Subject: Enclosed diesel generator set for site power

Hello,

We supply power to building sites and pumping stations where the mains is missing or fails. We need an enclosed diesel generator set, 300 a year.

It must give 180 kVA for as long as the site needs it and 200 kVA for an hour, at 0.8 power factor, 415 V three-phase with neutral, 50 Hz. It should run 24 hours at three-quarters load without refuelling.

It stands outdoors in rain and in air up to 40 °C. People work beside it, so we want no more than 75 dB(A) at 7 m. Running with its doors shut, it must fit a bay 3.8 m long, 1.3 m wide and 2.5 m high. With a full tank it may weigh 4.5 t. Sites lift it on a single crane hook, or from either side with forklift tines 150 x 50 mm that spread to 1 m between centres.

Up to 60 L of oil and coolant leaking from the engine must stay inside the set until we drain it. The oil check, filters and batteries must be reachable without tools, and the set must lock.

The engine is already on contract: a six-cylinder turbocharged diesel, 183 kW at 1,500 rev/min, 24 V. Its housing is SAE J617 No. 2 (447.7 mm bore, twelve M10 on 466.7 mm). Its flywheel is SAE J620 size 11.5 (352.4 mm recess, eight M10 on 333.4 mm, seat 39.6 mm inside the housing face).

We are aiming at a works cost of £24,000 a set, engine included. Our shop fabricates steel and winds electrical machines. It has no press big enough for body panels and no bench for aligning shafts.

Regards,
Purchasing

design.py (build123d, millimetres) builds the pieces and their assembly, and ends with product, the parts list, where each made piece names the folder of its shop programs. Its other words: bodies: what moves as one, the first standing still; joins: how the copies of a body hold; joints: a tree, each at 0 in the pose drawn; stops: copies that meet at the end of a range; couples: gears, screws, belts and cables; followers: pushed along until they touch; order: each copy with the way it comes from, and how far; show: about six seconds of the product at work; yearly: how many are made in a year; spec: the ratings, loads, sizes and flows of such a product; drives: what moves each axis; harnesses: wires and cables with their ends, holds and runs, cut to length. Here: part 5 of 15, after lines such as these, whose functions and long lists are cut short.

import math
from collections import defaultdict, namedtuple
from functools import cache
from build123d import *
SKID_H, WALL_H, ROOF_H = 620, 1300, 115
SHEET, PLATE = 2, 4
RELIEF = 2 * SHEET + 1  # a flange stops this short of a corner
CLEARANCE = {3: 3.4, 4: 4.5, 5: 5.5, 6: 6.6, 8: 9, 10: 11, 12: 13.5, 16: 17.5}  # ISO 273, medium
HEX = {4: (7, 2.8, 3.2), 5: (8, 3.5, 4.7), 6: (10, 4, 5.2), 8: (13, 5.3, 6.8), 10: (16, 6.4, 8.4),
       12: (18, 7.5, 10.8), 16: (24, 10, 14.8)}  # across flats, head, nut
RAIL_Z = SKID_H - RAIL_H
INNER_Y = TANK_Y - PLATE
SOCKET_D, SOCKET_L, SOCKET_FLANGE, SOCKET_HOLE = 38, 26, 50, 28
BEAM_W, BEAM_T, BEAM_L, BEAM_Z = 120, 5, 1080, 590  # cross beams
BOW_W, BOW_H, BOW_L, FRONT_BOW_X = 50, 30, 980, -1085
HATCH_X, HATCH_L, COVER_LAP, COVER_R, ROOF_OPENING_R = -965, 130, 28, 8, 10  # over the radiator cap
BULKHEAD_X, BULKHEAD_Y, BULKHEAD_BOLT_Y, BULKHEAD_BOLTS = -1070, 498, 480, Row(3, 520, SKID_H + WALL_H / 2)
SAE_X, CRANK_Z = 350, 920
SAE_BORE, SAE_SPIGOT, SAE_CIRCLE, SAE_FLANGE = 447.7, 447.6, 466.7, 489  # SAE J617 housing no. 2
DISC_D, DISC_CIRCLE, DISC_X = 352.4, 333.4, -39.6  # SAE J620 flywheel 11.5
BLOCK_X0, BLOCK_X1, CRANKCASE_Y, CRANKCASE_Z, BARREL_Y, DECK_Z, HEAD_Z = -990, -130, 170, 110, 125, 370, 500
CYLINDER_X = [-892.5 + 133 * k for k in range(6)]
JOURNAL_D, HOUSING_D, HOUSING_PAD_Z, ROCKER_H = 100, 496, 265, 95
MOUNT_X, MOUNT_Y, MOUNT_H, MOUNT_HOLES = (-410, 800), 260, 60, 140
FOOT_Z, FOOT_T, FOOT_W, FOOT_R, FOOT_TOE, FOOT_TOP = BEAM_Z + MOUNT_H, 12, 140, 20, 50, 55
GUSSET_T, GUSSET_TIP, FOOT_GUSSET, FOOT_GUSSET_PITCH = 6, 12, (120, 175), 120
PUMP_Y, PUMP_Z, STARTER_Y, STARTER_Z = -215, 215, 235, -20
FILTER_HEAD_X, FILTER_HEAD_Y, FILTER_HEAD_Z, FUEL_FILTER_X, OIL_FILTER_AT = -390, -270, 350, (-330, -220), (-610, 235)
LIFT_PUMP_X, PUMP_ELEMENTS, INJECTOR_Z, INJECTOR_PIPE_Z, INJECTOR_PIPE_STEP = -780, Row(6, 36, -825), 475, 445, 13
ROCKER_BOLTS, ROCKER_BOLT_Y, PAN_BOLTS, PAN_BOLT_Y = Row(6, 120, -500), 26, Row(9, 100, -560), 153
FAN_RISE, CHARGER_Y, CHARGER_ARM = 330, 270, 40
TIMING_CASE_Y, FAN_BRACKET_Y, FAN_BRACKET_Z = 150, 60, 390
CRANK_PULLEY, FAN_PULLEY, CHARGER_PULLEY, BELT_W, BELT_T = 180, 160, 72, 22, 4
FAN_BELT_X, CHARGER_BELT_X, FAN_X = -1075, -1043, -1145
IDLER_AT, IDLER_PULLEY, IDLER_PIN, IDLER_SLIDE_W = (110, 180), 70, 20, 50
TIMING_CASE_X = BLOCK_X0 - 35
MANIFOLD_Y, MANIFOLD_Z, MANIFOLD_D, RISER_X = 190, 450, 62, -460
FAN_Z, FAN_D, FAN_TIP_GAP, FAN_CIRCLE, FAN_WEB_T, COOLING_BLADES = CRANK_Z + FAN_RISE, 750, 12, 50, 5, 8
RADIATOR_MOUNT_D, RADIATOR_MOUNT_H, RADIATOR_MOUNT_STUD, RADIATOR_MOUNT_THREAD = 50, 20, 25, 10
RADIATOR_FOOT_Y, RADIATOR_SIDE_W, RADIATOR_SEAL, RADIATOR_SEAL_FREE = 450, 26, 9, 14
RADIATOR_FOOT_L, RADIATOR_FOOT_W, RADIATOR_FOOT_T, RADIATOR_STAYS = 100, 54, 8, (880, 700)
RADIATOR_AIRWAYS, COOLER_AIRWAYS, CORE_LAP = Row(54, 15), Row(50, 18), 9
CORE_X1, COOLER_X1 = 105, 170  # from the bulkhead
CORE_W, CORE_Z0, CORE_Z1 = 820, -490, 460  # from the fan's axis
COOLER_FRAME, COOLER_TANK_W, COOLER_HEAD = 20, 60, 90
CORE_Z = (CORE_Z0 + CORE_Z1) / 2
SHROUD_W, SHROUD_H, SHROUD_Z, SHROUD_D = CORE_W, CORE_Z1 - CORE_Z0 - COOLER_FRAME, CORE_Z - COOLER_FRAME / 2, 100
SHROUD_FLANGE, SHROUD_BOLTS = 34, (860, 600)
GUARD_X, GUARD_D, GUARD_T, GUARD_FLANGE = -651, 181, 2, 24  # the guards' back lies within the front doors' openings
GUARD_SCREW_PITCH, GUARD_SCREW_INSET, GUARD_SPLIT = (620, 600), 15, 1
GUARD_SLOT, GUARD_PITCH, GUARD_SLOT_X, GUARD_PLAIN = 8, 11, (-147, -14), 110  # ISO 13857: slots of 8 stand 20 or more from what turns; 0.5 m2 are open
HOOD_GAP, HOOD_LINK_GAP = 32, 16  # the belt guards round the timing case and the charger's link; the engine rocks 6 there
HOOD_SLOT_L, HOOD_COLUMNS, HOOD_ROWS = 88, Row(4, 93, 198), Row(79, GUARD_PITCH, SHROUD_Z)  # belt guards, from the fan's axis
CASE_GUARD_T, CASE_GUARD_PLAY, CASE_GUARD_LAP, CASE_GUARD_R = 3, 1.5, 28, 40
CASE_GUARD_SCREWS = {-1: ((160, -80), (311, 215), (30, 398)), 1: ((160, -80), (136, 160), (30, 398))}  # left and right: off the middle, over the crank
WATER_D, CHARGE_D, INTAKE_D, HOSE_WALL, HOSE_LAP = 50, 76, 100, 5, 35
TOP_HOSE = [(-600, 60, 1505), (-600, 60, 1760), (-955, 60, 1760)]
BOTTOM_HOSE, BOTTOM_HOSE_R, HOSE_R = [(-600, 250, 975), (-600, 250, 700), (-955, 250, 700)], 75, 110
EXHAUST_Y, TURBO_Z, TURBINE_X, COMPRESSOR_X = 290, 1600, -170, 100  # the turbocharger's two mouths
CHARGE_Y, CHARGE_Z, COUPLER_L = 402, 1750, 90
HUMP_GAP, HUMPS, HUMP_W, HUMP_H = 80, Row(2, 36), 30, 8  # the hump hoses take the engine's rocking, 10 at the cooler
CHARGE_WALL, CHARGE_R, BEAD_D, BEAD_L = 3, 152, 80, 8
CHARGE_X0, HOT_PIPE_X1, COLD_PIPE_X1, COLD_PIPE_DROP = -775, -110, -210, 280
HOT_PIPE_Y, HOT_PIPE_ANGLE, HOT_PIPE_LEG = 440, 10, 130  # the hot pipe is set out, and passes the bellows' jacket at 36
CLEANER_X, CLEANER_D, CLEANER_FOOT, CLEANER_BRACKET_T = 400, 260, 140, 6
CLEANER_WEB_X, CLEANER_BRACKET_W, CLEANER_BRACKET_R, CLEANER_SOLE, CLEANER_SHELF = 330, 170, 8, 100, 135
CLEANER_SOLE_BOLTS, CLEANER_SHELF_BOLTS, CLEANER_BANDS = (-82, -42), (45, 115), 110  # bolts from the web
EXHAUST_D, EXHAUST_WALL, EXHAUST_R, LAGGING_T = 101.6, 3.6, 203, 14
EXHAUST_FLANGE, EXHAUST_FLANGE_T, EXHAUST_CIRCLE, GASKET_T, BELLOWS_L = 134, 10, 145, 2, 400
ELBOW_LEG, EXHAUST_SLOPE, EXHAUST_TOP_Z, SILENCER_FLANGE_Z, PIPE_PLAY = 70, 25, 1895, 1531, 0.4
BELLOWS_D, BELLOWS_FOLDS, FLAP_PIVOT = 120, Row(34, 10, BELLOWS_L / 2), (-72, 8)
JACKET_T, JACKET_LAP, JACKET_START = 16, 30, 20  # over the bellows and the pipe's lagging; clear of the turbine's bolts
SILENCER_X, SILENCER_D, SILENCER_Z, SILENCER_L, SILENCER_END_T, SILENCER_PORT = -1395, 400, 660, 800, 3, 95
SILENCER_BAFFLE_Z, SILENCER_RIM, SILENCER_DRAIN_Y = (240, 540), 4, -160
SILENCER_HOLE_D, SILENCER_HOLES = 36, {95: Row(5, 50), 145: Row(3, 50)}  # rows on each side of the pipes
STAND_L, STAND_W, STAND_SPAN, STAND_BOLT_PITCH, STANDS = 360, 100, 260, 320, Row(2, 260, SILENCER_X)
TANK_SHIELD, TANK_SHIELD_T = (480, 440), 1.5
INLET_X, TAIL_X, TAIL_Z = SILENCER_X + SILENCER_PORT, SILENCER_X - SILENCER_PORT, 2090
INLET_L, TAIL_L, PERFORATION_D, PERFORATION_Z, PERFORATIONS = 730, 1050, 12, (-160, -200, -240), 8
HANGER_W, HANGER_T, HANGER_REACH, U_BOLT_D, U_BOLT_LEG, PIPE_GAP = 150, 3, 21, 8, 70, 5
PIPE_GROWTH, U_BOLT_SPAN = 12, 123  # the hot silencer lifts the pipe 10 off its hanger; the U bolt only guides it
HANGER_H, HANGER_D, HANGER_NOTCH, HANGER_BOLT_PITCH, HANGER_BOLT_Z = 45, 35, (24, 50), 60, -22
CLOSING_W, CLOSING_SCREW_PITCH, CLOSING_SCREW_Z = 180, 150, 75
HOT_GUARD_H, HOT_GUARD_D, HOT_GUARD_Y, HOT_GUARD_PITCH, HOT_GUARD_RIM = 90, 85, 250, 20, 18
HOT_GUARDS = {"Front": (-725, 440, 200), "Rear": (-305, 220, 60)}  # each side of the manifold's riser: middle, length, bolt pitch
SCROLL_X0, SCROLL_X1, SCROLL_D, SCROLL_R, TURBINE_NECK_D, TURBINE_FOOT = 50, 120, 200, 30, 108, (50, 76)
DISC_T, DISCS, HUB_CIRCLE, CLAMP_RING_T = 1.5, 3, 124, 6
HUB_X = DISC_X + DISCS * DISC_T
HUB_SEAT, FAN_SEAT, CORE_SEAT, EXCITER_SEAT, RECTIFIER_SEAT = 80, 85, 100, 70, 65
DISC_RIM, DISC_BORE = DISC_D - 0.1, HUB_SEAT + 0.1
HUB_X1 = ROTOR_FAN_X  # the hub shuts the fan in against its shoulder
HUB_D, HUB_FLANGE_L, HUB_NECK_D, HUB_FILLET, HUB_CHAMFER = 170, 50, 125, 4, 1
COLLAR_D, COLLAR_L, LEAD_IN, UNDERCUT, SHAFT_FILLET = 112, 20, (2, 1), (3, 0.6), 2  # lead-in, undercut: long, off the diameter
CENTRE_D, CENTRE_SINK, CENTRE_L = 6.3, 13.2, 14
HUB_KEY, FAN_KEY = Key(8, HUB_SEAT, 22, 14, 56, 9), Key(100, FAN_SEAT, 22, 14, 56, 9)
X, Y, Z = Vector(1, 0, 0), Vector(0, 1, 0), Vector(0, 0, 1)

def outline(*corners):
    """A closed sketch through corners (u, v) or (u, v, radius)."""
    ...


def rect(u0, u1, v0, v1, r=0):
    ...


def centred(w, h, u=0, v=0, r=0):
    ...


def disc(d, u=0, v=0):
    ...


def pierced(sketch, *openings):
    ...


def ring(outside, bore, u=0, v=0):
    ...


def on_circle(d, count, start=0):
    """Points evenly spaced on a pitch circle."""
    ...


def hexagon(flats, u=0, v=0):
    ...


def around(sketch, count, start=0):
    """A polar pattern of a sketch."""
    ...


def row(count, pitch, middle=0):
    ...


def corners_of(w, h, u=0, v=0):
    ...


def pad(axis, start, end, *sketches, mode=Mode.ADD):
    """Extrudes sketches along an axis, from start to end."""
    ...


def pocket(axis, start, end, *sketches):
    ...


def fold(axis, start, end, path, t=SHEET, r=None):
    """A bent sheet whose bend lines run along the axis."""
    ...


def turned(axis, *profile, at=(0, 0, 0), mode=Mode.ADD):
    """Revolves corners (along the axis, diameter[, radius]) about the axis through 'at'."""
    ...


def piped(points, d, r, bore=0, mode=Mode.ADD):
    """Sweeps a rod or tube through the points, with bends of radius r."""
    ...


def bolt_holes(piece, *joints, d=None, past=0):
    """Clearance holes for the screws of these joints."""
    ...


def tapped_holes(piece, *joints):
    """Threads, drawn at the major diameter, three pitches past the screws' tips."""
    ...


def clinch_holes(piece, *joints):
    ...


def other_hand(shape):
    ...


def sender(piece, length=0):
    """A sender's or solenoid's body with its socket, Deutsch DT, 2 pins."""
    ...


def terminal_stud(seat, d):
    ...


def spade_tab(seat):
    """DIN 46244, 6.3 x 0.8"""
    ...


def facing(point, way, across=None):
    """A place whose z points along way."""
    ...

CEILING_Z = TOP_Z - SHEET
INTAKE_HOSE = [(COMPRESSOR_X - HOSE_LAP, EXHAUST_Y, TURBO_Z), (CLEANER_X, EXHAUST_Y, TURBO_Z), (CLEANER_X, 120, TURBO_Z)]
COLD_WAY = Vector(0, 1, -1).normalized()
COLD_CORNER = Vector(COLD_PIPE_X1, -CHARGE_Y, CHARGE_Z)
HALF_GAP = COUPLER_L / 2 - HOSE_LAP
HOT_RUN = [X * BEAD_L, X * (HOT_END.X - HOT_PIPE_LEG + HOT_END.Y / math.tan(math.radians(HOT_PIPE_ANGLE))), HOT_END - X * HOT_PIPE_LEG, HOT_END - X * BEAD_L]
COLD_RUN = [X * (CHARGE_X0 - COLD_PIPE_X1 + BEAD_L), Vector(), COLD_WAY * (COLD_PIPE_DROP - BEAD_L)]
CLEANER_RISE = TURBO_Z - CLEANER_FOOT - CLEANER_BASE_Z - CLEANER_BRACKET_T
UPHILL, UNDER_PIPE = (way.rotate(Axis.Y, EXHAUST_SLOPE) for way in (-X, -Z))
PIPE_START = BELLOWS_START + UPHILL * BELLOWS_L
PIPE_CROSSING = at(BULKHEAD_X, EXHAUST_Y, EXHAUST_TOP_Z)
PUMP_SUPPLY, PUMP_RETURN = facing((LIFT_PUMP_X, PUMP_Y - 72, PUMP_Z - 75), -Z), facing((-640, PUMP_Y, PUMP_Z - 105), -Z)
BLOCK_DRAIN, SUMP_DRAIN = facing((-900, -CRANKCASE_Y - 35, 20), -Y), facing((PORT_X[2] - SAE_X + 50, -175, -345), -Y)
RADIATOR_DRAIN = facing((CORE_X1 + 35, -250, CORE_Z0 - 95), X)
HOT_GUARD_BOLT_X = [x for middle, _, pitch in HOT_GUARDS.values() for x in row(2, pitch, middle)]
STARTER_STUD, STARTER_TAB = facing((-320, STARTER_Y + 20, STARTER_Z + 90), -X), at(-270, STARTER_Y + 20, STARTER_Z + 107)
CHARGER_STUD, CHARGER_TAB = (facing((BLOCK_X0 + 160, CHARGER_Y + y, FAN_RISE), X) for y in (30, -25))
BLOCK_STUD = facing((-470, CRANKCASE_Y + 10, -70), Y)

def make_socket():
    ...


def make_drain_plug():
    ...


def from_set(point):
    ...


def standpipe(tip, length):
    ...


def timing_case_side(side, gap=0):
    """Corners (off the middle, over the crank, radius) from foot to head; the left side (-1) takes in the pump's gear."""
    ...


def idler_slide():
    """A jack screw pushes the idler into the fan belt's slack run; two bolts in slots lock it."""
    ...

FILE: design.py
def make_engine_block():
    inlet = from_set(BOTTOM_HOSE[0])
    with BuildPart() as part:
        pad("X", BLOCK_X0, BLOCK_X1, outline((-CRANKCASE_Y, -CRANKCASE_Z), (CRANKCASE_Y, -CRANKCASE_Z), (CRANKCASE_Y, 70, 40), (BARREL_Y, 150, 40),
                                             (BARREL_Y, DECK_Z), (-BARREL_Y, DECK_Z), (-BARREL_Y, 150, 40), (-CRANKCASE_Y, 70, 40)))
        for x in CYLINDER_X[1:]:  # ribs over the main bearings
            pad("X", x - 73, x - 60, outline((-164, 60), (164, 60), (136, 330, 10), (-136, 330, 10)))
        for side in (-1, 1):  # core plugs
            pocket("Y", side * BARREL_Y, side * (BARREL_Y - 6), *[disc(48, x, 310) for x in CYLINDER_X[1:]])
        # timing case and fan bracket
        pad("X", TIMING_CASE_X, BLOCK_X0, outline(*timing_case_side(1), *[(-y, z, r) for y, z, r in timing_case_side(-1)[::-1]]))
        pocket("X", TIMING_CASE_X, BLOCK_X1, disc(JOURNAL_D))
        pocket("X", TIMING_CASE_X, BLOCK_X0 + 30, disc(40, 0, FAN_RISE))
        idler_slide()
        y, z = CASE_GUARD_SCREWS[-1][1]
        pad("X", BLOCK_X0, BLOCK_X0 + 18, rect(-y - 14, 30 - y, z - 14, z + 14, 12))  # ear for the case guard
        # oil cooler with the filter's head; water pump with its inlet
        pad("Y", BARREL_Y, 165, rect(-760, -520, 170, 280, 20))
        pad("Z", 180, 225, outline((-665, 150), (-555, 150), (-555, 295, 50), (-665, 295, 50)))
        pad("X", BLOCK_X0, BLOCK_X0 + 90, disc(130, 165, 160))
        piped([(inlet.X, 180, 160), (inlet.X, inlet.Y, 160), inlet - Z * HOSE_LAP], WATER_D, 40)
        pocket("Z", inlet.Z - HOSE_LAP, inlet.Z + 40, disc(WATER_D - 8, inlet.X, inlet.Y))
        # oil pressure sender, coolant drain and earth boss
        sender("Engine block", 45)
        standpipe(BLOCK_DRAIN, 45)
        extrude(BLOCK_STUD * disc(30), amount=-10)
        terminal_stud(BLOCK_STUD, 10)
        tapped_holes("Engine block", "engine foot", "Engine block clips", "loom fuse", "case guard")
    return part.part


def make_cylinder_head():
    outlet, mouth = from_set(TOP_HOSE[0]), from_set(COLD_CORNER + COLD_WAY * (COLD_PIPE_DROP + 2 * HALF_GAP))
    elbow = mouth + COLD_WAY * 100
    with BuildPart() as part:
        pad("Z", DECK_Z, HEAD_Z, rect(BLOCK_X0, BLOCK_X1, -165, BARREL_Y, 15))
        piped([mouth, elbow, (elbow.X, elbow.Y, HEAD_Z - 10)], CHARGE_D, 60)  # charge air inlet
        piped([mouth, mouth + COLD_WAY * 60], CHARGE_D - 8, 0, mode=Mode.SUBTRACT)
        turned("Z", (HEAD_Z, 0), (HEAD_Z, 76), (545, 76, 8), (570, WATER_D), (outlet.Z + HOSE_LAP, WATER_D), (outlet.Z + HOSE_LAP, WATER_D - 8),
               (540, WATER_D - 8), (540, 0), at=(outlet.X, outlet.Y, 0))  # thermostat housing
        sender("Cylinder head", 30)  # coolant temperature
        tapped_holes("Cylinder head", "Cylinder head clips", "case guard head")
        for x in (BLOCK_X0 + 20, BLOCK_X1 - 32):  # lifting eyes
            pad("X", x, x + 12, pierced(outline((-140, HEAD_Z), (-70, HEAD_Z), (-70, 610, 30), (-140, 610, 30)), disc(36, -105, 575)))
    return part.part


def make_rocker_cover():
    top = HEAD_Z + ROCKER_H
    with BuildPart() as part:
        pad("Z", HEAD_Z, top, rect(-905, BLOCK_X1 - 10, -60, 112, 30))
        fillet(part.faces().sort_by(Axis.Z)[-1].edges(), 20)
        pad("Z", top, top + 8, *[hexagon(15, x, ROCKER_BOLT_Y) for x in row(*ROCKER_BOLTS)])
        pad("Z", top, top + 27, disc(56, -850, ROCKER_BOLT_Y))  # oil filler
        turned("Z", (top, 0), (top, 36), (top + 15, 36), (top + 15, 60), (top + 50, 60, 8), (top + 50, 0), at=(-260, 62, 0))  # crankcase breather
        tapped_holes("Rocker cover", "Rocker cover clips")
    return part.part


def make_oil_pan():
    top = -CRANKCASE_Z
    with BuildPart() as part:
        pad("Y", -140, 140, outline((BLOCK_X0 + 15, top), (BLOCK_X0 + 25, -240, 30), (-680, -240, 40), (-610, -375, 40), (-165, -375, 30), (-150, top)))
        fillet([e for face in part.faces().filter_by(Axis.Y) for e in face.edges() if e.center().Z < top - 1], 18)
        pad("Z", top - 8, top, rect(BLOCK_X0, BLOCK_X1 - 2, -165, 165, 15))
        pad("Z", top - 14, top - 8, *[hexagon(13, x, y) for x in row(*PAN_BOLTS) for y in (-PAN_BOLT_Y, PAN_BOLT_Y)])
        standpipe(SUMP_DRAIN, 45)
    return part.part


def make_flywheel_housing():
    with BuildPart() as part:
        turned("X", (BLOCK_X1, JOURNAL_D + 10), (BLOCK_X1, HOUSING_D, 14), (0, HOUSING_D), (0, JOURNAL_D + 10))
        pad("Z", 200, HOUSING_PAD_Z, rect(BLOCK_X1 + 8, -20, -90, 90, 10))
        pad("X", BLOCK_X1, -50, disc(130, STARTER_Y, STARTER_Z))
        sender("Flywheel housing", 30)  # speed, at the ring gear
        pocket("X", BLOCK_X1 + 15, 0, disc(SAE_BORE))
        tapped_holes("Flywheel housing", "housing", "cleaner bracket", "Flywheel housing clips")
    return part.part


def make_exhaust_manifold():
    first, *middle, last = CYLINDER_X
    y, z = MANIFOLD_Y, MANIFOLD_Z
    with BuildPart() as part:
        piped([(first, BARREL_Y + 6, z), (first, y, z), (last, y, z), (last, BARREL_Y + 6, z)], MANIFOLD_D, 45)
        pad("Y", BARREL_Y, y, *[disc(52, x, z) for x in middle])
        pad("Y", BARREL_Y, BARREL_Y + 14, *[centred(76, 92, x, z, 14) for x in CYLINDER_X])
        pad("Y", BARREL_Y + 14, BARREL_Y + 20, *[hexagon(HEX[10][0], x, v) for x in CYLINDER_X for v in row(2, 74, z)])
        piped([(RISER_X, y, z), (RISER_X, EXHAUST_Y, 490), (RISER_X, EXHAUST_Y, 545)], 54, 45)
        pad("Z", 540, 552, centred(110, 110, RISER_X + 15, EXHAUST_Y, 12))
        pad("Y", y, HOT_GUARD_Y - GUARD_T, *[disc(20, x, z) for x in HOT_GUARD_BOLT_X])
        tapped_holes("Exhaust manifold", "manifold guard")
    return part.part


def scroll_corners():
    return [(SCROLL_X0, TURBINE_NECK_D), (SCROLL_X0, SCROLL_D, SCROLL_R), (SCROLL_X1, SCROLL_D, SCROLL_R)]


def make_turbocharger():
    centre = from_set((TURBINE_X, EXHAUST_Y, TURBO_Z))
    outlet, length = from_set((HOT_PIPE_X1 + 2 * HALF_GAP, CHARGE_Y, CHARGE_Z)), COMPRESSOR_X - TURBINE_X
    scroll = centre.X + 186
    with BuildPart() as part:
        turned("X", (0, 0), (0, TURBINE_NECK_D), *scroll_corners(), (SCROLL_X1, 80), (146, 80), (146, 240, 36), (226, 240, 36),
               (226, INTAKE_D), (length, INTAKE_D), (length, 0), at=centre)
        pad("X", centre.X, centre.X + EXHAUST_FLANGE_T, centred(EXHAUST_FLANGE, EXHAUST_FLANGE, centre.Y, centre.Z, 15))
        pad("Z", 552, 564, centred(110, 110, centre.X + 75, centre.Y, 12))
        pad("Z", 564, 620, centred(*TURBINE_FOOT, centre.X + (SCROLL_X0 + SCROLL_X1) / 2, centre.Y, 12))
        piped([(scroll, outlet.Y - 45, centre.Z), (scroll, outlet.Y, outlet.Z), outlet], CHARGE_D, 50)
        pocket("X", centre.X, centre.X + 60, disc(94, centre.Y, centre.Z))
        pocket("X", centre.X + length - 60, centre.X + length, disc(INTAKE_D - 10, centre.Y, centre.Z))
        pocket("X", outlet.X, outlet.X + 50, disc(CHARGE_D - 8, outlet.Y, outlet.Z))
        piped([(centre.X + 138, centre.Y, centre.Z - 30), (centre.X + 155, centre.Y, 330), (centre.X + 115, 190, 200), (centre.X + 115, BARREL_Y, 200)], 18, 30)  # oil drain
        feed = centre.X + 138
        piped([(feed, centre.Y, centre.Z + 15), (feed, centre.Y + 70, centre.Z + 15), (feed, centre.Y + 70, 370), (feed - 70, 220, 280), (feed - 70, BARREL_Y, 280)], 8, 20)  # oil feed
        bolt_holes("Turbocharger", "turbine")
    return part.part

def make_injection_pump():
    with BuildPart() as part:
        pad("X", BLOCK_X0, BLOCK_X0 + 50, disc(120, PUMP_Y, PUMP_Z))
        pad("X", BLOCK_X0 + 50, -700, centred(84, 150, PUMP_Y, PUMP_Z + 20, 20))
        pad("X", -700, -590, centred(104, 170, PUMP_Y, PUMP_Z + 15, 30))  # governor and fuel solenoid
        sender("Injection pump")
        pad("Y", PUMP_Y - 42, PUMP_Y - 95, disc(60, LIFT_PUMP_X, PUMP_Z - 10))  # lift pump
        standpipe(PUMP_SUPPLY, 55)
        standpipe(PUMP_RETURN, 45)
        # from the lift pump to the filters, and from them to the gallery
        out, back, gallery, z = PUMP_Y - 85, PUMP_Y - 28, LIFT_PUMP_X + 65, FILTER_HEAD_Z
        piped([(LIFT_PUMP_X, out, PUMP_Z), (LIFT_PUMP_X, out, z), (FUEL_FILTER_X[1], out, z), (FUEL_FILTER_X[1], FILTER_HEAD_Y, z)], 10, 20)
        piped([(FILTER_HEAD_X, back, z), (gallery, back, z), (gallery, back, PUMP_Z + 80)], 10, 20)
        for k, (x, injector) in enumerate(zip(row(*PUMP_ELEMENTS), CYLINDER_X)):
            level = INJECTOR_PIPE_Z - INJECTOR_PIPE_STEP * k
            pad("Z", PUMP_Z + 95, PUMP_Z + 125, hexagon(20, x, PUMP_Y))
            piped([(x, PUMP_Y, PUMP_Z + 120), (x, PUMP_Y, level), (injector, PUMP_Y, level), (injector, PUMP_Y, INJECTOR_Z), (injector, -180, INJECTOR_Z)], 6, 10)
            pad("Y", -165, -190, hexagon(19, injector, INJECTOR_Z))
    return part.part


def spin_on(x, y, top, d, length):
    turned("Z", (top, 0), (top, d + 3), (top - 10, d + 3), (top - 10, d), (top - length, d, 14), (top - length, 0), at=(x, y, 0))


def make_fuel_filters():
    with BuildPart() as part:
        pad("Z", FILTER_HEAD_Z - 15, FILTER_HEAD_Z + 15, rect(FILTER_HEAD_X, -160, FILTER_HEAD_Y, -BARREL_Y, 12))
        for x in FUEL_FILTER_X:
            spin_on(x, PUMP_Y, FILTER_HEAD_Z - 15, 93, 175)
    return part.part


def make_oil_filter():
    with BuildPart() as part:
        spin_on(*OIL_FILTER_AT, 180, 118, 260)
    return part.part


def make_dipstick():
    with BuildPart() as part:
        piped([(-490, -CRANKCASE_Y, -40), (-490, -230, -40), (-490, -230, 240)], 12, 35)
        pad("Y", -233, -227, ring(40, 26, -490, 255))
    return part.part


def make_starter():
    with BuildPart() as part:
        turned("X", (BLOCK_X1, 0), (BLOCK_X1, 122), (-190, 122), (-190, 112), (-400, 112, 14), (-400, 0), at=(0, STARTER_Y, STARTER_Z))
        pad("X", -320, -170, disc(62, STARTER_Y + 20, STARTER_Z + 76))  # solenoid with its relay
        terminal_stud(STARTER_STUD, 10)
        spade_tab(STARTER_TAB)
    return part.part


def make_charging_alternator():
    front = BLOCK_X0
    with BuildPart() as part:
        turned("X", (front, 0), (front, 146, 18), (front + 160, 146, 18), (front + 160, 0), at=(0, CHARGER_Y, FAN_RISE))
        pocket("X", front + 22, front + 55, *[Pos(CHARGER_Y, FAN_RISE) * s for s in around(rect(66, 80, -4, 4), 20)])
        pad("X", BLOCK_X0 + 55, BLOCK_X0 + 85, rect(BARREL_Y, CHARGER_Y, FAN_RISE - 40, FAN_RISE + 20))
        terminal_stud(CHARGER_STUD, 8)
        spade_tab(CHARGER_TAB)
        # the link that tensions the belt
        pad("X", TIMING_CASE_X, front, centred(CHARGER_Y - FAN_BRACKET_Y, CHARGER_ARM, (CHARGER_Y + FAN_BRACKET_Y) / 2, FAN_RISE))
        pad("X", TIMING_CASE_X, front, disc(CHARGER_ARM, CHARGER_Y, FAN_RISE))
        pocket("X", TIMING_CASE_X, front + 110, disc(20, CHARGER_Y, FAN_RISE))
    return part.part


def pulley(x, d):
    half = BELT_W / 2 + 1
    turned("X", (x - half - 3, 0), (x - half - 3, d + 8), (x - half, d + 8), (x - half, d), (x + half, d), (x + half, d + 8), (x + half + 3, d + 8), (x + half + 3, 0))


def make_crankshaft():
    """With damper, pulley, flywheel and ring gear."""
    face, journal, collar = DISC_X + DISCS * DISC_T, JOURNAL_D - 0.1, JOURNAL_D + 8
    front, rear = TIMING_CASE_X - 0.1, BLOCK_X1 + 0.1  # 0.2 of end float
    with BuildPart() as part:
        turned("X", (FAN_BELT_X, 0), (FAN_BELT_X, journal), (-1056, journal), (-1056, 280, 4), (-1030, 280, 4),
               (-1030, collar), (front, collar), (front, journal), (rear, journal), (rear, collar), (-110, collar),
               (-110, 436), (-92, 436), (-92, 410), (face, 410), (face, DISC_D), (DISC_X, DISC_D), (DISC_X, 305), (-70, 270), (-70, 0))
        pulley(FAN_BELT_X, CRANK_PULLEY)
        tapped_holes("Crankshaft", "discs")
    return part.part


def make_fan_hub():
    with BuildPart() as part:
        turned("X", (FAN_X, 0), (FAN_X, 80), (BLOCK_X0 - 38, 80), (BLOCK_X0 - 38, 39.9), (BLOCK_X0 + 28, 39.9), (BLOCK_X0 + 28, 0))
        pulley(FAN_BELT_X, FAN_PULLEY)
        pulley(CHARGER_BELT_X, FAN_PULLEY)
        tapped_holes("Fan hub", "fan")
    return part.part


def make_charger_pulley():
    with BuildPart() as part:
        pad("X", CHARGER_BELT_X, BLOCK_X0 + 108, disc(19.9))
        pulley(CHARGER_BELT_X, CHARGER_PULLEY)
    return part.part


def make_idler_pulley():
    with BuildPart() as part:
        pad("X", FAN_BELT_X, TIMING_CASE_X - 2, disc(IDLER_PIN - 0.1))
        pulley(FAN_BELT_X, IDLER_PULLEY)
    return part.part


def belt_loop(wheels, lift):
    """The outline round wheels (diameter, u, v) that follow each other anticlockwise, this far off their rims."""
    circles, runs, edges = [(Vector(u, v), d / 2 + lift) for d, u, v in wheels], [], []
    for (a, ra), (b, rb) in zip(circles, circles[1:] + circles[:1]):
        way, lean = (b - a).normalized(), (ra - rb) / (b - a).length
        out = way * lean + way.cross(Z) * math.sqrt(1 - lean ** 2)
        runs.append(Edge.make_line(a + out * ra, b + out * rb))
    for before, run in zip(runs[-1:] + runs, runs):
        edges += [Edge.make_tangent_arc(before @ 1, before % 1, run @ 0), run]
    return Face(Wire(edges))


def belt(*wheels):
    with BuildPart() as part:
        pad("X", -BELT_W / 2, BELT_W / 2, pierced(belt_loop(wheels, BELT_T), belt_loop(wheels, 0)))
    return part.part


def make_fan_belt():
    return belt((CRANK_PULLEY, 0, 0), (IDLER_PULLEY, *IDLER_AT), (FAN_PULLEY, 0, FAN_RISE))


def make_charger_belt():
    return belt((FAN_PULLEY, 0, 0), (CHARGER_PULLEY, CHARGER_Y, 0))


def make_cooling_fan():
    stations = ((100, 70, 42), (230, 120, 30), (FAN_D / 2 - 6, 135, 22))  # radius, chord, pitch angle
    with BuildPart() as part:
        turned("X", (-FAN_WEB_T, 0), (-FAN_WEB_T, 190), (-32, 190), (-32, 230), (22, 230), (22, 190), (0, 190), (0, 0))
        for k in range(COOLING_BLADES):
            loft([Rot(360 * k / COOLING_BLADES, 0, 0) * Pos(-FAN_WEB_T, 0, r) * Rot(0, 0, angle) * outline((0, -chord / 2), (4, 0), (0, chord / 2), (-2, 0))
                  for r, chord, angle in stations])
        bolt_holes("Cooling fan", "fan")
    return part.part


def make_rubber_mount():
    with BuildPart() as part:
        pad("Z", 0, PLATE, outline((-55, 0, 60), (-18, -88, 16), (18, -88, 16), (55, 0, 60), (18, 88, 16), (-18, 88, 16)))
        turned("Z", (PLATE, 0), (PLATE, 88), (24, 78), (24, 98), (MOUNT_H, 90, 12), (MOUNT_H, 0))
        bolt_holes("Rubber mount", "mount base")
        tapped_holes("Rubber mount", "mount top")
    return part.part


def make_engine_foot():
    with BuildPart() as part:
        fold("X", -FOOT_W / 2, FOOT_W / 2, [(CRANKCASE_Y - MOUNT_Y - FOOT_TOE, 0), (0, 0), (0, CRANK_Z - FOOT_Z + FOOT_TOP)], FOOT_T, FOOT_R)
        bolt_holes("Engine foot", "engine foot", "mount top")
    return part.part


def gusset(wide, high, bend_r):
    """Its corner is cut off to clear the bend."""
    snipe = bend_r + 5
    with BuildPart() as part:
        pad("X", -GUSSET_T / 2, GUSSET_T / 2, outline((-snipe, 0), (-wide, 0), (-wide, GUSSET_TIP), (-GUSSET_TIP, high), (0, high), (0, snipe)))
    return part.part


def make_foot_gusset():
    return gusset(*FOOT_GUSSET, FOOT_R)


# ==== Cooling, intake and exhaust

def make_radiator():
    foot, half = BEAM_Z + RADIATOR_MOUNT_H - FAN_Z, CORE_W / 2
    with BuildPart() as part:
        pad("Y", -half, half, rect(RADIATOR_SEAL, CORE_X1, CORE_Z0 - 120, CORE_Z1 + 100, 14))
        pocket("X", RADIATOR_SEAL, CORE_X1, *[rect(y - 5, y + 5, CORE_Z0, CORE_Z1) for y in row(*RADIATOR_AIRWAYS)])
        for side in (-1, 1):
            pad("Y", side * half, side * (half + RADIATOR_SIDE_W), rect(RADIATOR_SEAL, CORE_X1 + 5, foot, CORE_Z1 + 100))
            pad("Z", foot, foot + RADIATOR_FOOT_T, centred(RADIATOR_FOOT_L, RADIATOR_FOOT_W, BEAM_W / 2, side * (half + RADIATOR_FOOT_W / 2)))
        pad("X", 0, 50, *[disc(24, *p) for p in corners_of(*RADIATOR_STAYS)])
        for x, y, z in (TOP_HOSE[-1], BOTTOM_HOSE[-1]):
            pad("X", CORE_X1, x - BULKHEAD_X + HOSE_LAP, ring(WATER_D, WATER_D - 4, y, z - FAN_Z))
        turned("Z", (0, 0), (0, 44), (25, 44), (25, 64), (40, 64, 4), (40, 0), at=(70, 0, CORE_Z1 + 100))  # pressure cap
        piped([(70, -20, CORE_Z1 + 112), (70, -half - RADIATOR_SIDE_W - 3, CORE_Z1 + 112), (70, -half - RADIATOR_SIDE_W - 3, CORE_Z0)], 8, 12, 6)  # overflow
        standpipe(RADIATOR_DRAIN, 45)
        sender("Radiator", 35)  # coolant level
        bolt_holes("Radiator", "radiator foot")
        tapped_holes("Radiator", "radiator stay")
    return part.part


def make_charge_cooler():
    """Its frame lies on the radiator all round the core, so that every airway is fed from the shroud."""
    rise, half, head = CHARGE_Z - FAN_Z, CORE_W / 2, COOLER_HEAD / 2
    tank, stubs = [(half, CORE_Z0, 0), (half + COOLER_TANK_W, CORE_Z0, 12), (half + COOLER_TANK_W, rise + head, 12), (half, rise + head, 0)], (-CHARGE_Y, HOT_PIPE_Y)
    with BuildPart() as part:
        pad("X", CORE_X1, COOLER_X1, pierced(rect(-half, half, CORE_Z0, CORE_Z1), *[centred(CORE_W - 8, 11, 0, CORE_Z + z) for z in row(*COOLER_AIRWAYS)]))
        pocket("X", CORE_X1, CORE_X1 + 5, core_window(-4))
        pad("X", CORE_X1 + 5, COOLER_X1, *[outline(*[(side * y, z, r) for y, z, r in tank]) for side in (-1, 1)])
        pad("X", CORE_X1 + 5, COOLER_X1, *[centred(COOLER_HEAD, COOLER_HEAD, y, rise, 12) for y in stubs])
        pad("X", COOLER_X1, CHARGE_X0 - HUMP_GAP - BULKHEAD_X, *[ring(CHARGE_D, CHARGE_D - 6, y, rise) for y in stubs])
        tapped_holes("Charge cooler", "shroud")
    return part.part


def core_window(grow=0):
    return rect(-CORE_W / 2 - grow, CORE_W / 2 + grow, CORE_Z0 - grow, CORE_Z1 + grow, 5)


def make_radiator_seal():
    with BuildPart() as part:
        pad("X", 0, RADIATOR_SEAL_FREE, pierced(core_window(16), core_window(-CORE_LAP)))
    return part.part


def make_radiator_mount():
    """Rubber bonded between a plate with a stud and a tapped plate: no bolt clamps or bridges it. 700 N on each is 0.36 MPa; drawn as loaded."""
    with BuildPart() as part:
        turned("Z", (0, 0), (0, RADIATOR_MOUNT_D), (RADIATOR_MOUNT_H, RADIATOR_MOUNT_D), (RADIATOR_MOUNT_H, 0))
        pocket("Z", RADIATOR_MOUNT_H - RADIATOR_MOUNT_THREAD, RADIATOR_MOUNT_H, disc(10))
        shank(10, RADIATOR_MOUNT_STUD)
    return part.part


def make_bulkhead():
    foot, step, top, neck = RAIL_Z + 1 - FAN_Z, SKID_H + 5 - FAN_Z, CEILING_Z - BOW_H - 1 - FAN_Z, INNER_Y - 3
    notch = EXHAUST_D / 2 + PIPE_GAP
    with BuildPart() as part:
        pad("X", -SHEET, 0, outline((-neck, foot), (neck, foot), (neck, step), (BULKHEAD_Y, step), (BULKHEAD_Y, top),
                                    (-BULKHEAD_Y, top), (-BULKHEAD_Y, step), (-neck, step)))
        pocket("X", -SHEET, 0, core_window(-CORE_LAP), rect(EXHAUST_Y - notch, EXHAUST_Y + notch, EXHAUST_TOP_Z - FAN_Z - notch, top + notch, notch - 1))
        bolt_holes("Bulkhead", "radiator stay", "bulkhead", "hanger")
        clinch_holes("Bulkhead", "closing plate")
    return part.part


def make_closing_plate():
    """Shuts the bulkhead's notch above the exhaust pipe."""
    notch = EXHAUST_D / 2 + PIPE_GAP
    with BuildPart() as part:
        pad("X", 0, SHEET, rect(*row(2, CLOSING_W), 0, CEILING_Z - BOW_H - 1 - EXHAUST_TOP_Z, 3))
        pocket("X", 0, SHEET, centred(2 * notch, 2 * (notch + PIPE_GROWTH), r=notch))
        bolt_holes("Closing plate", "closing plate")
    return part.part


def make_pipe_hanger():
    with BuildPart() as part:
        fold("Y", -HANGER_W / 2, HANGER_W / 2, [(0, -HANGER_H), (0, 0), (-HANGER_D, 0)], HANGER_T, 4)
        pocket("Z", -HANGER_T, 0, centred(*HANGER_NOTCH, -HANGER_D, 0, 4))  # clears the pipe's bend
        bolt_holes("Pipe hanger", "hanger", "u bolt")
    return part.part


def make_pipe_u_bolt():
    r, crown = U_BOLT_SPAN / 2, (EXHAUST_D + U_BOLT_D) / 2 + PIPE_GROWTH
    with BuildPart() as part:
        piped([(0, -r, -U_BOLT_LEG), (0, -r, crown), (0, r, crown), (0, r, -U_BOLT_LEG)], U_BOLT_D, r)
    return part.part


def make_fan_shroud():
    half, rim = SHROUD_W / 2, SHROUD_W / 2 + SHROUD_FLANGE
    foot, head = row(2, SHROUD_H, SHROUD_Z)
    with BuildPart() as part:
        fold("Z", foot + RELIEF, head - RELIEF, [(SHEET, -rim), (SHEET, -half), (SHROUD_D, -half), (SHROUD_D, half), (SHEET, half), (SHEET, rim)])
        fold("Y", RELIEF - half, half - RELIEF, [(0, foot), (SHROUD_D, foot), (SHROUD_D, head), (0, head)])
        pocket("X", SHROUD_D - SHEET, SHROUD_D, disc(FAN_D + 2 * FAN_TIP_GAP))
        bolt_holes("Fan shroud", "shroud")
        clinch_holes("Fan shroud", "fan guard")
    return part.part


def guard_slots(length, plain=0):
    return [rect(*GUARD_SLOT_X, *row(2, GUARD_SLOT, v)) for v in row((length - GUARD_FLANGE) // GUARD_PITCH, GUARD_PITCH) if abs(v) >= plain / 2]


def make_fan_guard():
    """Two sides and two ends carry the shroud on round fan and belts; they stay in place for service."""
    half = SHROUD_W / 2 + GUARD_T
    with BuildPart() as part:
        fold("Z", *row(2, SHROUD_H), [(0, half - GUARD_FLANGE), (0, half), (-GUARD_D, half)], GUARD_T)
        pocket("Y", half - GUARD_T, half, *guard_slots(SHROUD_H))
        clinch_holes("Fan guard", "belt guard")
        bolt_holes("Fan guard", "fan guard")
    return part.part


def make_fan_guard_end():
    half = SHROUD_H / 2 + GUARD_T
    with BuildPart() as part:
        fold("Y", *row(2, SHROUD_W), [(0, half - GUARD_FLANGE), (0, half), (-GUARD_D, half)], GUARD_T)
        pocket("Z", 0, half, *[centred(2 * RELIEF, 2 * GUARD_FLANGE, 0, y) for y in row(2, SHROUD_W)])  # clears the sides' flanges
        pocket("Z", half - GUARD_T, half, *guard_slots(SHROUD_W, GUARD_PLAIN))  # plain under the damper
        clinch_holes("Fan guard end", "belt guard")
        bolt_holes("Fan guard end", "fan guard")
    return part.part


def case_openings(side, gap, link_gap):
    """Round one half of the timing case and the charger's link, from the crank's axis; x runs outward."""
    edge, half = timing_case_side(side, gap), CHARGER_ARM / 2 + link_gap
    low, high = row(2, 2 * half, FAN_RISE)
    link = outline((0, low), (CHARGER_Y + half, low, half), (CHARGER_Y + half, high, half), (0, high))
    return [outline((0, edge[0][1]), *edge, (0, edge[-1][1])), *([link] if side > 0 else [])]


def case_guard(side):
    """Screwed to the engine, it moves with it, and laps the belt guard's opening by 28 with 6 of air between their faces.
    The engine rocks about its length."""
    reach, link = HOOD_GAP + CASE_GUARD_LAP, CHARGER_ARM / 2 + HOOD_LINK_GAP + CASE_GUARD_LAP
    foot, hip, *flank, _, head = [corner[:2] for corner in timing_case_side(side, reach)]
    if side > 0:
        flank = [(CHARGER_Y + link, z) for z in row(2, 2 * link, FAN_RISE)]
    rim = [(*corner, CASE_GUARD_R) for corner in (foot, hip, *flank, (FAN_BRACKET_Y, head[1]))]
    with BuildPart() as part:
        pad("Y", -CASE_GUARD_T, 0, outline((GUARD_SPLIT / 2, foot[1]), *rim, (GUARD_SPLIT / 2, head[1])))
        for opening in case_openings(side, CASE_GUARD_PLAY, CASE_GUARD_PLAY):
            pocket("Y", -CASE_GUARD_T, 0, opening)
        pocket("Y", -CASE_GUARD_T, 0, *[disc(CLEARANCE[6], *spot) for spot in CASE_GUARD_SCREWS[side]])
    return part.part


def make_left_case_guard():
    return case_guard(-1)


def make_right_case_guard():
    return other_hand(case_guard(1))


def belt_guard(side):
    """Closes half of the fan guard's back, 27 behind the pulleys; x runs outward. With four screws out it slides away through the front door;
    the idler then lies open, and a belt is worked over the fan blade by blade."""
    openings = [Pos(0, -FAN_RISE) * opening for opening in case_openings(side, HOOD_GAP, HOOD_LINK_GAP)]
    slots = [(x, z) for x in row(*HOOD_COLUMNS) for z in row(*HOOD_ROWS)
             if not any(opening.is_inside(p) for opening in openings for p in corners_of(HOOD_SLOT_L + 12, GUARD_SLOT + 12, x, z))]
    with BuildPart() as part:
        pad("Y", 0, GUARD_T, rect(GUARD_SPLIT / 2, SHROUD_W / 2, *row(2, SHROUD_H, SHROUD_Z), 3))
        for opening in openings:
            pocket("Y", 0, GUARD_T, opening)
        pocket("Y", 0, GUARD_T, *[centred(HOOD_SLOT_L, GUARD_SLOT, *p) for p in slots])
        bolt_holes("Left belt guard", "belt guard")
    return part.part


def make_left_belt_guard():
    return belt_guard(-1)


def make_right_belt_guard():
    return other_hand(belt_guard(1))


def elbow_hose(points, bore, r=HOSE_R):
    with BuildPart() as part:
        piped([Vector(p) - Vector(points[0]) for p in points], bore + 2 * HOSE_WALL, r, bore)
    return part.part


def make_top_hose():
    return elbow_hose(TOP_HOSE, WATER_D)


def make_bottom_hose():
    return elbow_hose(BOTTOM_HOSE, WATER_D, BOTTOM_HOSE_R)


def make_intake_hose():
    return elbow_hose(INTAKE_HOSE, INTAKE_D)


def make_charge_hose():
    with BuildPart() as part:
        pad("Z", -COUPLER_L / 2, COUPLER_L / 2, ring(CHARGE_D + 2 * HOSE_WALL, CHARGE_D))
    return part.part


def make_hump_hose():
    end = HUMP_GAP / 2 + HOSE_LAP
    humps = [(z + dz, CHARGE_D + 2 * rise, r) for z in row(*HUMPS) for dz, rise, r in ((-HUMP_W / 2, 0, 4), (0, HUMP_H, 14), (HUMP_W / 2, 0, 4))]
    inside = [(-end, CHARGE_D, 0), *humps, (end, CHARGE_D, 0)]
    with BuildPart() as part:
        turned("Z", *inside, *[(z, d + 2 * HOSE_WALL, r) for z, d, r in inside[::-1]])
    return part.part


def hose_clamp(bore):
    d = bore + 2 * HOSE_WALL
    with BuildPart() as part:
        pad("Z", -6, 6, ring(d + 1.6, d))
        pad("Y", -12, 12, centred(9, 11, d / 2 + 4.8, 0, 3))
    return part.part


def make_water_clamp():
    return hose_clamp(WATER_D)


def make_charge_clamp():
    d = CHARGE_D + 2 * HOSE_WALL
    with BuildPart() as part:
        pad("Z", -9.5, 9.5, ring(d + 1.6, d))
        pad("Y", -14, 14, centred(11, 15, d / 2 + 5.8, 0, 3))
        pad("Y", -14, 36, disc(6, d / 2 + 6))
        pad("Y", 14, 21, hexagon(10, d / 2 + 6))
    return part.part


def make_intake_clamp():
    return hose_clamp(INTAKE_D)


def charge_pipe(run):
    with BuildPart() as part:
        piped(run, CHARGE_D, CHARGE_R, CHARGE_D - 2 * CHARGE_WALL)
    return part.part


BEAD_PROFILE = [(0, CHARGE_D), (BEAD_L - 5, CHARGE_D), (BEAD_L - 4, BEAD_D), (BEAD_L - 3, BEAD_D), (BEAD_L, CHARGE_D - 2)]


def make_hose_bead():
    """Keeps the hose from blowing off."""
    bore = CHARGE_D - 2 * CHARGE_WALL
    with BuildPart() as part:
        turned("Z", (0, bore), *BEAD_PROFILE, (BEAD_L, bore))  # welded to the pipe, not rolled into it
    return part.part


def make_hot_charge_pipe():
    return charge_pipe(HOT_RUN)


def make_cold_charge_pipe():
    return charge_pipe(COLD_RUN)


def make_cleaner_bracket():
    with BuildPart() as part:
        fold("Y", *row(2, CLEANER_BRACKET_W), [(-CLEANER_SOLE, 0), (0, 0), (0, CLEANER_RISE), (CLEANER_SHELF, CLEANER_RISE)], CLEANER_BRACKET_T, CLEANER_BRACKET_R)
        bolt_holes("Cleaner bracket", "cleaner bracket", "cleaner")
    return part.part


def make_cleaner_gusset():
    """One stands on the bracket's sole and one hangs under its shelf: they keep the cleaner from swaying."""
    return gusset(CLEANER_SOLE - 2 * CLEANER_BRACKET_T, CLEANER_RISE - 2 * GUSSET_TIP, CLEANER_BRACKET_R)


def make_air_cleaner():
    mouth = INTAKE_HOSE[-1][1] + HOSE_LAP
    with BuildPart() as part:
        turned("Y", (-340, 0), (-340, CLEANER_D + 8, 25), (-280, CLEANER_D + 8), (-280, CLEANER_D), (110, CLEANER_D, 20), (110, INTAKE_D),
               (mouth, INTAKE_D), (mouth, INTAKE_D - 6), (60, INTAKE_D - 6), (60, 0))
        for y in row(2, CLEANER_BANDS):  # bands with feet
            pad("Y", y - 15, y + 15, disc(CLEANER_D + 6))
            pad("Y", y - 15, y + 15, rect(-60, 60, -CLEANER_FOOT, -100))
        turned("Z", (100, 0), (100, 120), (170, 120), (170, 190), (215, 190, 20), (215, 0), at=(0, -190, 0))  # inlet hood
        pocket("Z", 170, 200, ring(180, 124, 0, -190))
        pad("Y", -362, -340, centred(60, 10, r=4))
        tapped_holes("Air cleaner", "cleaner")
    return part.part


def flange_face(bore):
    return pierced(centred(EXHAUST_FLANGE, EXHAUST_FLANGE, r=15), disc(bore), *[disc(CLEARANCE[10], *p) for p in on_circle(EXHAUST_CIRCLE, 4, 45)])


def make_exhaust_flange():
    with BuildPart() as part:
        pad("Z", 0, EXHAUST_FLANGE_T, flange_face(EXHAUST_D + PIPE_PLAY))
    return part.part


def make_exhaust_gasket():
    with BuildPart() as part:
        pad("Z", 0, GASKET_T, flange_face(EXHAUST_D))
    return part.part


def make_exhaust_elbow():
    """Two of these, welded mitre to mitre, turn the gas uphill."""
    lean = EXHAUST_D * math.tan(math.radians(EXHAUST_SLOPE / 2))
    with BuildPart() as part:
        pad("Z", 0, ELBOW_LEG + lean, ring(EXHAUST_D, EXHAUST_D - 2 * EXHAUST_WALL))
        pocket("Y", -EXHAUST_D, EXHAUST_D, outline((-EXHAUST_D, ELBOW_LEG - lean), (EXHAUST_D, ELBOW_LEG + lean), (-EXHAUST_D, ELBOW_LEG + lean)))
    return part.part


def make_exhaust_bellows():
    """Heat and the engine's rocking move its ends by up to 20 across and 12 along it: 0.9 for each fold, which bears 1.5."""
    folds = [(z + dz, d) for z in row(*BELLOWS_FOLDS) for dz, d in ((-4, 102), (-2, BELLOWS_D), (2, BELLOWS_D), (4, 102))]
    with BuildPart() as part:
        turned("Z", (0, 96), (0, 102), *folds, (BELLOWS_L, 102), (BELLOWS_L, 96))
    return part.part


def exhaust_run():
    rise, far = EXHAUST_TOP_Z - PIPE_START.Z, INLET_X - PIPE_START.X
    return [(0, 0, 0), UPHILL * (rise / UPHILL.Z), (far, 0, rise), (far, 0, SILENCER_FLANGE_Z + 2 * GASKET_T - PIPE_START.Z)]


def make_exhaust_pipe():
    with BuildPart() as part:
        piped(exhaust_run(), EXHAUST_D, EXHAUST_R, EXHAUST_D - 2 * EXHAUST_WALL)
    return part.part


def make_exhaust_lagging():
    """From the bellows to the bulkhead."""
    with BuildPart() as part:
        piped([UPHILL * 5, exhaust_run()[1], PIPE_CROSSING.position + 20 * X - PIPE_START], EXHAUST_D + 2 * LAGGING_T, EXHAUST_R, EXHAUST_D)
    return part.part


def make_bellows_jacket():
    """From the turbine's flange over both elbows and the bellows; it is laced at its ends, and lies loose on the folds."""
    first, lagged, outside = X * (ELBOW_LEG - JACKET_START), EXHAUST_D + 2 * LAGGING_T, BELLOWS_D + 2 * JACKET_T
    start, last, mitre = UPHILL * ELBOW_LEG, UPHILL * (ELBOW_LEG + BELLOWS_L), EXHAUST_D / 4
    with BuildPart() as part:
        piped([first, Vector(), start], lagged, EXHAUST_D)
        piped([start - UPHILL * JACKET_T, last + UPHILL * JACKET_LAP], outside, 0)
        for run, bore in (([first, -mitre * X], EXHAUST_D), ([-mitre * UPHILL, start], EXHAUST_D + PIPE_PLAY), ([start, last + 5 * UPHILL], BELLOWS_D),
                          ([last + 5 * UPHILL, last + UPHILL * JACKET_LAP], lagged)):
            piped(run, bore, 0, mode=Mode.SUBTRACT)
    return part.part


def make_turbine_jacket():
    """Wrapped round the scroll and laced; it leaves the bearing housing bare."""
    front, back, outside = SCROLL_X0 - LAGGING_T, SCROLL_X1 + 6, SCROLL_D + 2 * LAGGING_T
    with BuildPart() as part:
        turned("X", *scroll_corners(), (SCROLL_X1, TURBINE_NECK_D), (back, TURBINE_NECK_D), (back, outside, SCROLL_R + LAGGING_T),
               (front, outside, SCROLL_R + LAGGING_T), (front, TURBINE_NECK_D))
        pocket("Z", -outside, 0, centred(*TURBINE_FOOT, (SCROLL_X0 + SCROLL_X1) / 2, 0, 12))
    return part.part


def make_manifold_guard(end):
    _, length, pitch = HOT_GUARDS[end]
    edge, slots = HOT_GUARD_H / 2, row(length // HOT_GUARD_PITCH - 1, HOT_GUARD_PITCH)
    with BuildPart() as part:
        fold("X", -length / 2, length / 2, [(0, -edge), (0, edge), (-HOT_GUARD_D, edge)], GUARD_T)
        pocket("Y", -GUARD_T, 0, *[centred(GUARD_SLOT, HOT_GUARD_H - 2 * HOT_GUARD_RIM, x) for x in slots if abs(x) != pitch / 2])
        pocket("Z", edge - GUARD_T, edge, *[centred(GUARD_SLOT, HOT_GUARD_D - 2 * HOT_GUARD_RIM, x, -HOT_GUARD_D / 2) for x in slots])
        bolt_holes(f"{end} manifold guard", "manifold guard")
    return part.part


def make_silencer_lagging():
    with BuildPart() as part:
        pad("Z", 5, SILENCER_L - 5, ring(SILENCER_D + 18, SILENCER_D))
    return part.part


def make_silencer_shell():
    with BuildPart() as part:
        pad("Z", 0, SILENCER_L, ring(SILENCER_D, SILENCER_D - 2 * SHEET))
    return part.part


def silencer_ports():
    return [disc(EXHAUST_D + PIPE_PLAY, x) for x in (-SILENCER_PORT, SILENCER_PORT)]


def make_silencer_floor():
    with BuildPart() as part:
        pad("Z", 0, SILENCER_END_T, pierced(disc(SILENCER_D + 2 * SILENCER_RIM), disc(SOCKET_HOLE, 0, SILENCER_DRAIN_Y)))
    return part.part


def make_silencer_socket():
    return make_socket()


def make_silencer_plug():
    """Taken out at a service, to let condensate off."""
    return make_drain_plug()


def make_tank_heat_shield():
    """Bright sheet between silencer and tank, with air on both sides: of the floor's 1.4 kW, some 50 W reach the lid."""
    with BuildPart() as part:
        pad("Z", 0, TANK_SHIELD_T, centred(*TANK_SHIELD, r=COVER_R))
        bolt_holes("Tank heat shield", "silencer foot")
    return part.part


def make_silencer_top():
    with BuildPart() as part:
        pad("Z", 0, SILENCER_END_T, pierced(disc(SILENCER_D + 2 * SILENCER_RIM), *silencer_ports()))
    return part.part


def make_silencer_baffle():
    with BuildPart() as part:
        pad("Z", 0, SHEET, pierced(disc(SILENCER_D - 2 * SHEET - PIPE_PLAY), *silencer_ports()))
        pocket("Z", 0, SHEET, *[disc(SILENCER_HOLE_D, x, side * y) for side in (-1, 1) for y, holes in SILENCER_HOLES.items() for x in row(*holes)])
    return part.part


def perforations():
    """Seats of the holes by which the inlet pipe opens into the upper chamber, a resonator."""
    return [facing((x, y, z), Vector(x, y).normalized(), Z) for z in PERFORATION_Z for x, y in on_circle(EXHAUST_D, PERFORATIONS, 180 / PERFORATIONS)]


def make_silencer_inlet():
    with BuildPart() as part:
        pad("Z", -INLET_L, 0, ring(EXHAUST_D, EXHAUST_D - 2 * SHEET))
        extrude([seat * disc(PERFORATION_D) for seat in perforations()], amount=2 * SHEET, both=True, mode=Mode.SUBTRACT)
    return part.part


def make_tail_pipe():
    with BuildPart() as part:
        pad("Z", -TAIL_L, 0, ring(EXHAUST_D, EXHAUST_D - 2 * SHEET))
    return part.part


def make_silencer_stand():
    top, leg, toe = SILENCER_Z - SILENCER_END_T - BEAM_Z - TANK_SHIELD_T, STAND_SPAN / 2, STAND_L / 2
    with BuildPart() as part:
        fold("X", *row(2, STAND_W), [(toe, PLATE), (leg, PLATE), (leg, top), (-leg, top), (-leg, PLATE), (-toe, PLATE)], PLATE, 5)
        bolt_holes("Silencer stand", "silencer foot")
    return part.part


def make_rain_cap_collar():
    x, z = FLAP_PIVOT
    with BuildPart() as part:
        pad("Z", -32, -4, disc(EXHAUST_D + 4))
        pad("Y", -7, 7, outline((-45, -32), (x - 12, -32), (x - 12, z + 10, 8), (x + 10, z + 10, 8), (x + 10, -4), (-45, -4)))
        pocket("Y", -2.5, 2.5, rect(x - 12, x + 18, -32, z + 10))
        pad("Y", -7, 7, disc(6, x, z))
        pocket("Z", -32, 0, disc(EXHAUST_D))
    return part.part


def make_rain_cap_flap():
    x, z = FLAP_PIVOT
    with BuildPart() as part:
        pad("Z", 0, SHEET, disc(EXHAUST_D + 10))
        pad("Y", -2, 2, pierced(outline((x - 45, 1), (20, 1), (10, 15), (x - 45, 15)), disc(6.2, x, z)))
    return part.part


# ==== Alternator: four poles, brushless, one bearing

def keyway_top(key):
    return key.seat / 2 + key.h - key.deep + 0.4


def keyway(key):
    return rect(-key.w / 2, key.w / 2, 0, keyway_top(key))


def make_drive_disc(stock=0):
    with BuildPart() as part:
        pad("X", 0, DISC_T, ring(DISC_RIM + stock, DISC_BORE - stock))
        bolt_holes("Drive disc", "discs", "hub")
    return part.part


def make_disc_clamp_ring():
    with BuildPart() as part:
        pad("X", 0, CLAMP_RING_T, ring(HUB_D, HUB_SEAT + 2))
        bolt_holes("Disc clamp ring", "hub")
    return part.part


def make_drive_hub():
    length, edge = HUB_X1 - HUB_X, HUB_CHAMFER
    with BuildPart() as part:
        turned("X", (edge, HUB_SEAT), (0, HUB_SEAT + 2 * edge), (0, HUB_D - 2 * edge), (edge, HUB_D), (HUB_FLANGE_L - edge, HUB_D),
               (HUB_FLANGE_L, HUB_D - 2 * edge), (HUB_FLANGE_L, HUB_NECK_D, HUB_FILLET), (length - edge, HUB_NECK_D),
               (length, HUB_NECK_D - 2 * edge), (length, HUB_SEAT + 2 * edge), (length - edge, HUB_SEAT))
        pocket("X", 0, length, keyway(HUB_KEY))
        tapped_holes("Drive hub", "hub")
    return part.part

def shaft_side(steps):
    """Corners from a shaft end to the collar: each step has a lead-in, and an undercut if it is ground, else a fillet."""
    corners = []
    for start, end, d, ground in steps:
        way = math.copysign(1, end - start)
        corners += [(start, d - LEAD_IN[1]), (start + way * LEAD_IN[0], d)]
        corners += ([(end - way * UNDERCUT[0], d), (end - way * UNDERCUT[0], d - UNDERCUT[1]), (end, d - UNDERCUT[1])] if ground
                    else [(end, d, SHAFT_FILLET)])
    return corners + [(end, COLLAR_D - LEAD_IN[1]), (end + way * LEAD_IN[0], COLLAR_D)]


def centre_hole(x, way):
    point = CENTRE_D / 2 / math.tan(math.radians(59))
    return [(x + way * (CENTRE_L + point), 0), (x + way * CENTRE_L, CENTRE_D), (x + way * (CENTRE_SINK - CENTRE_D) / 2, CENTRE_D), (x, CENTRE_SINK)]
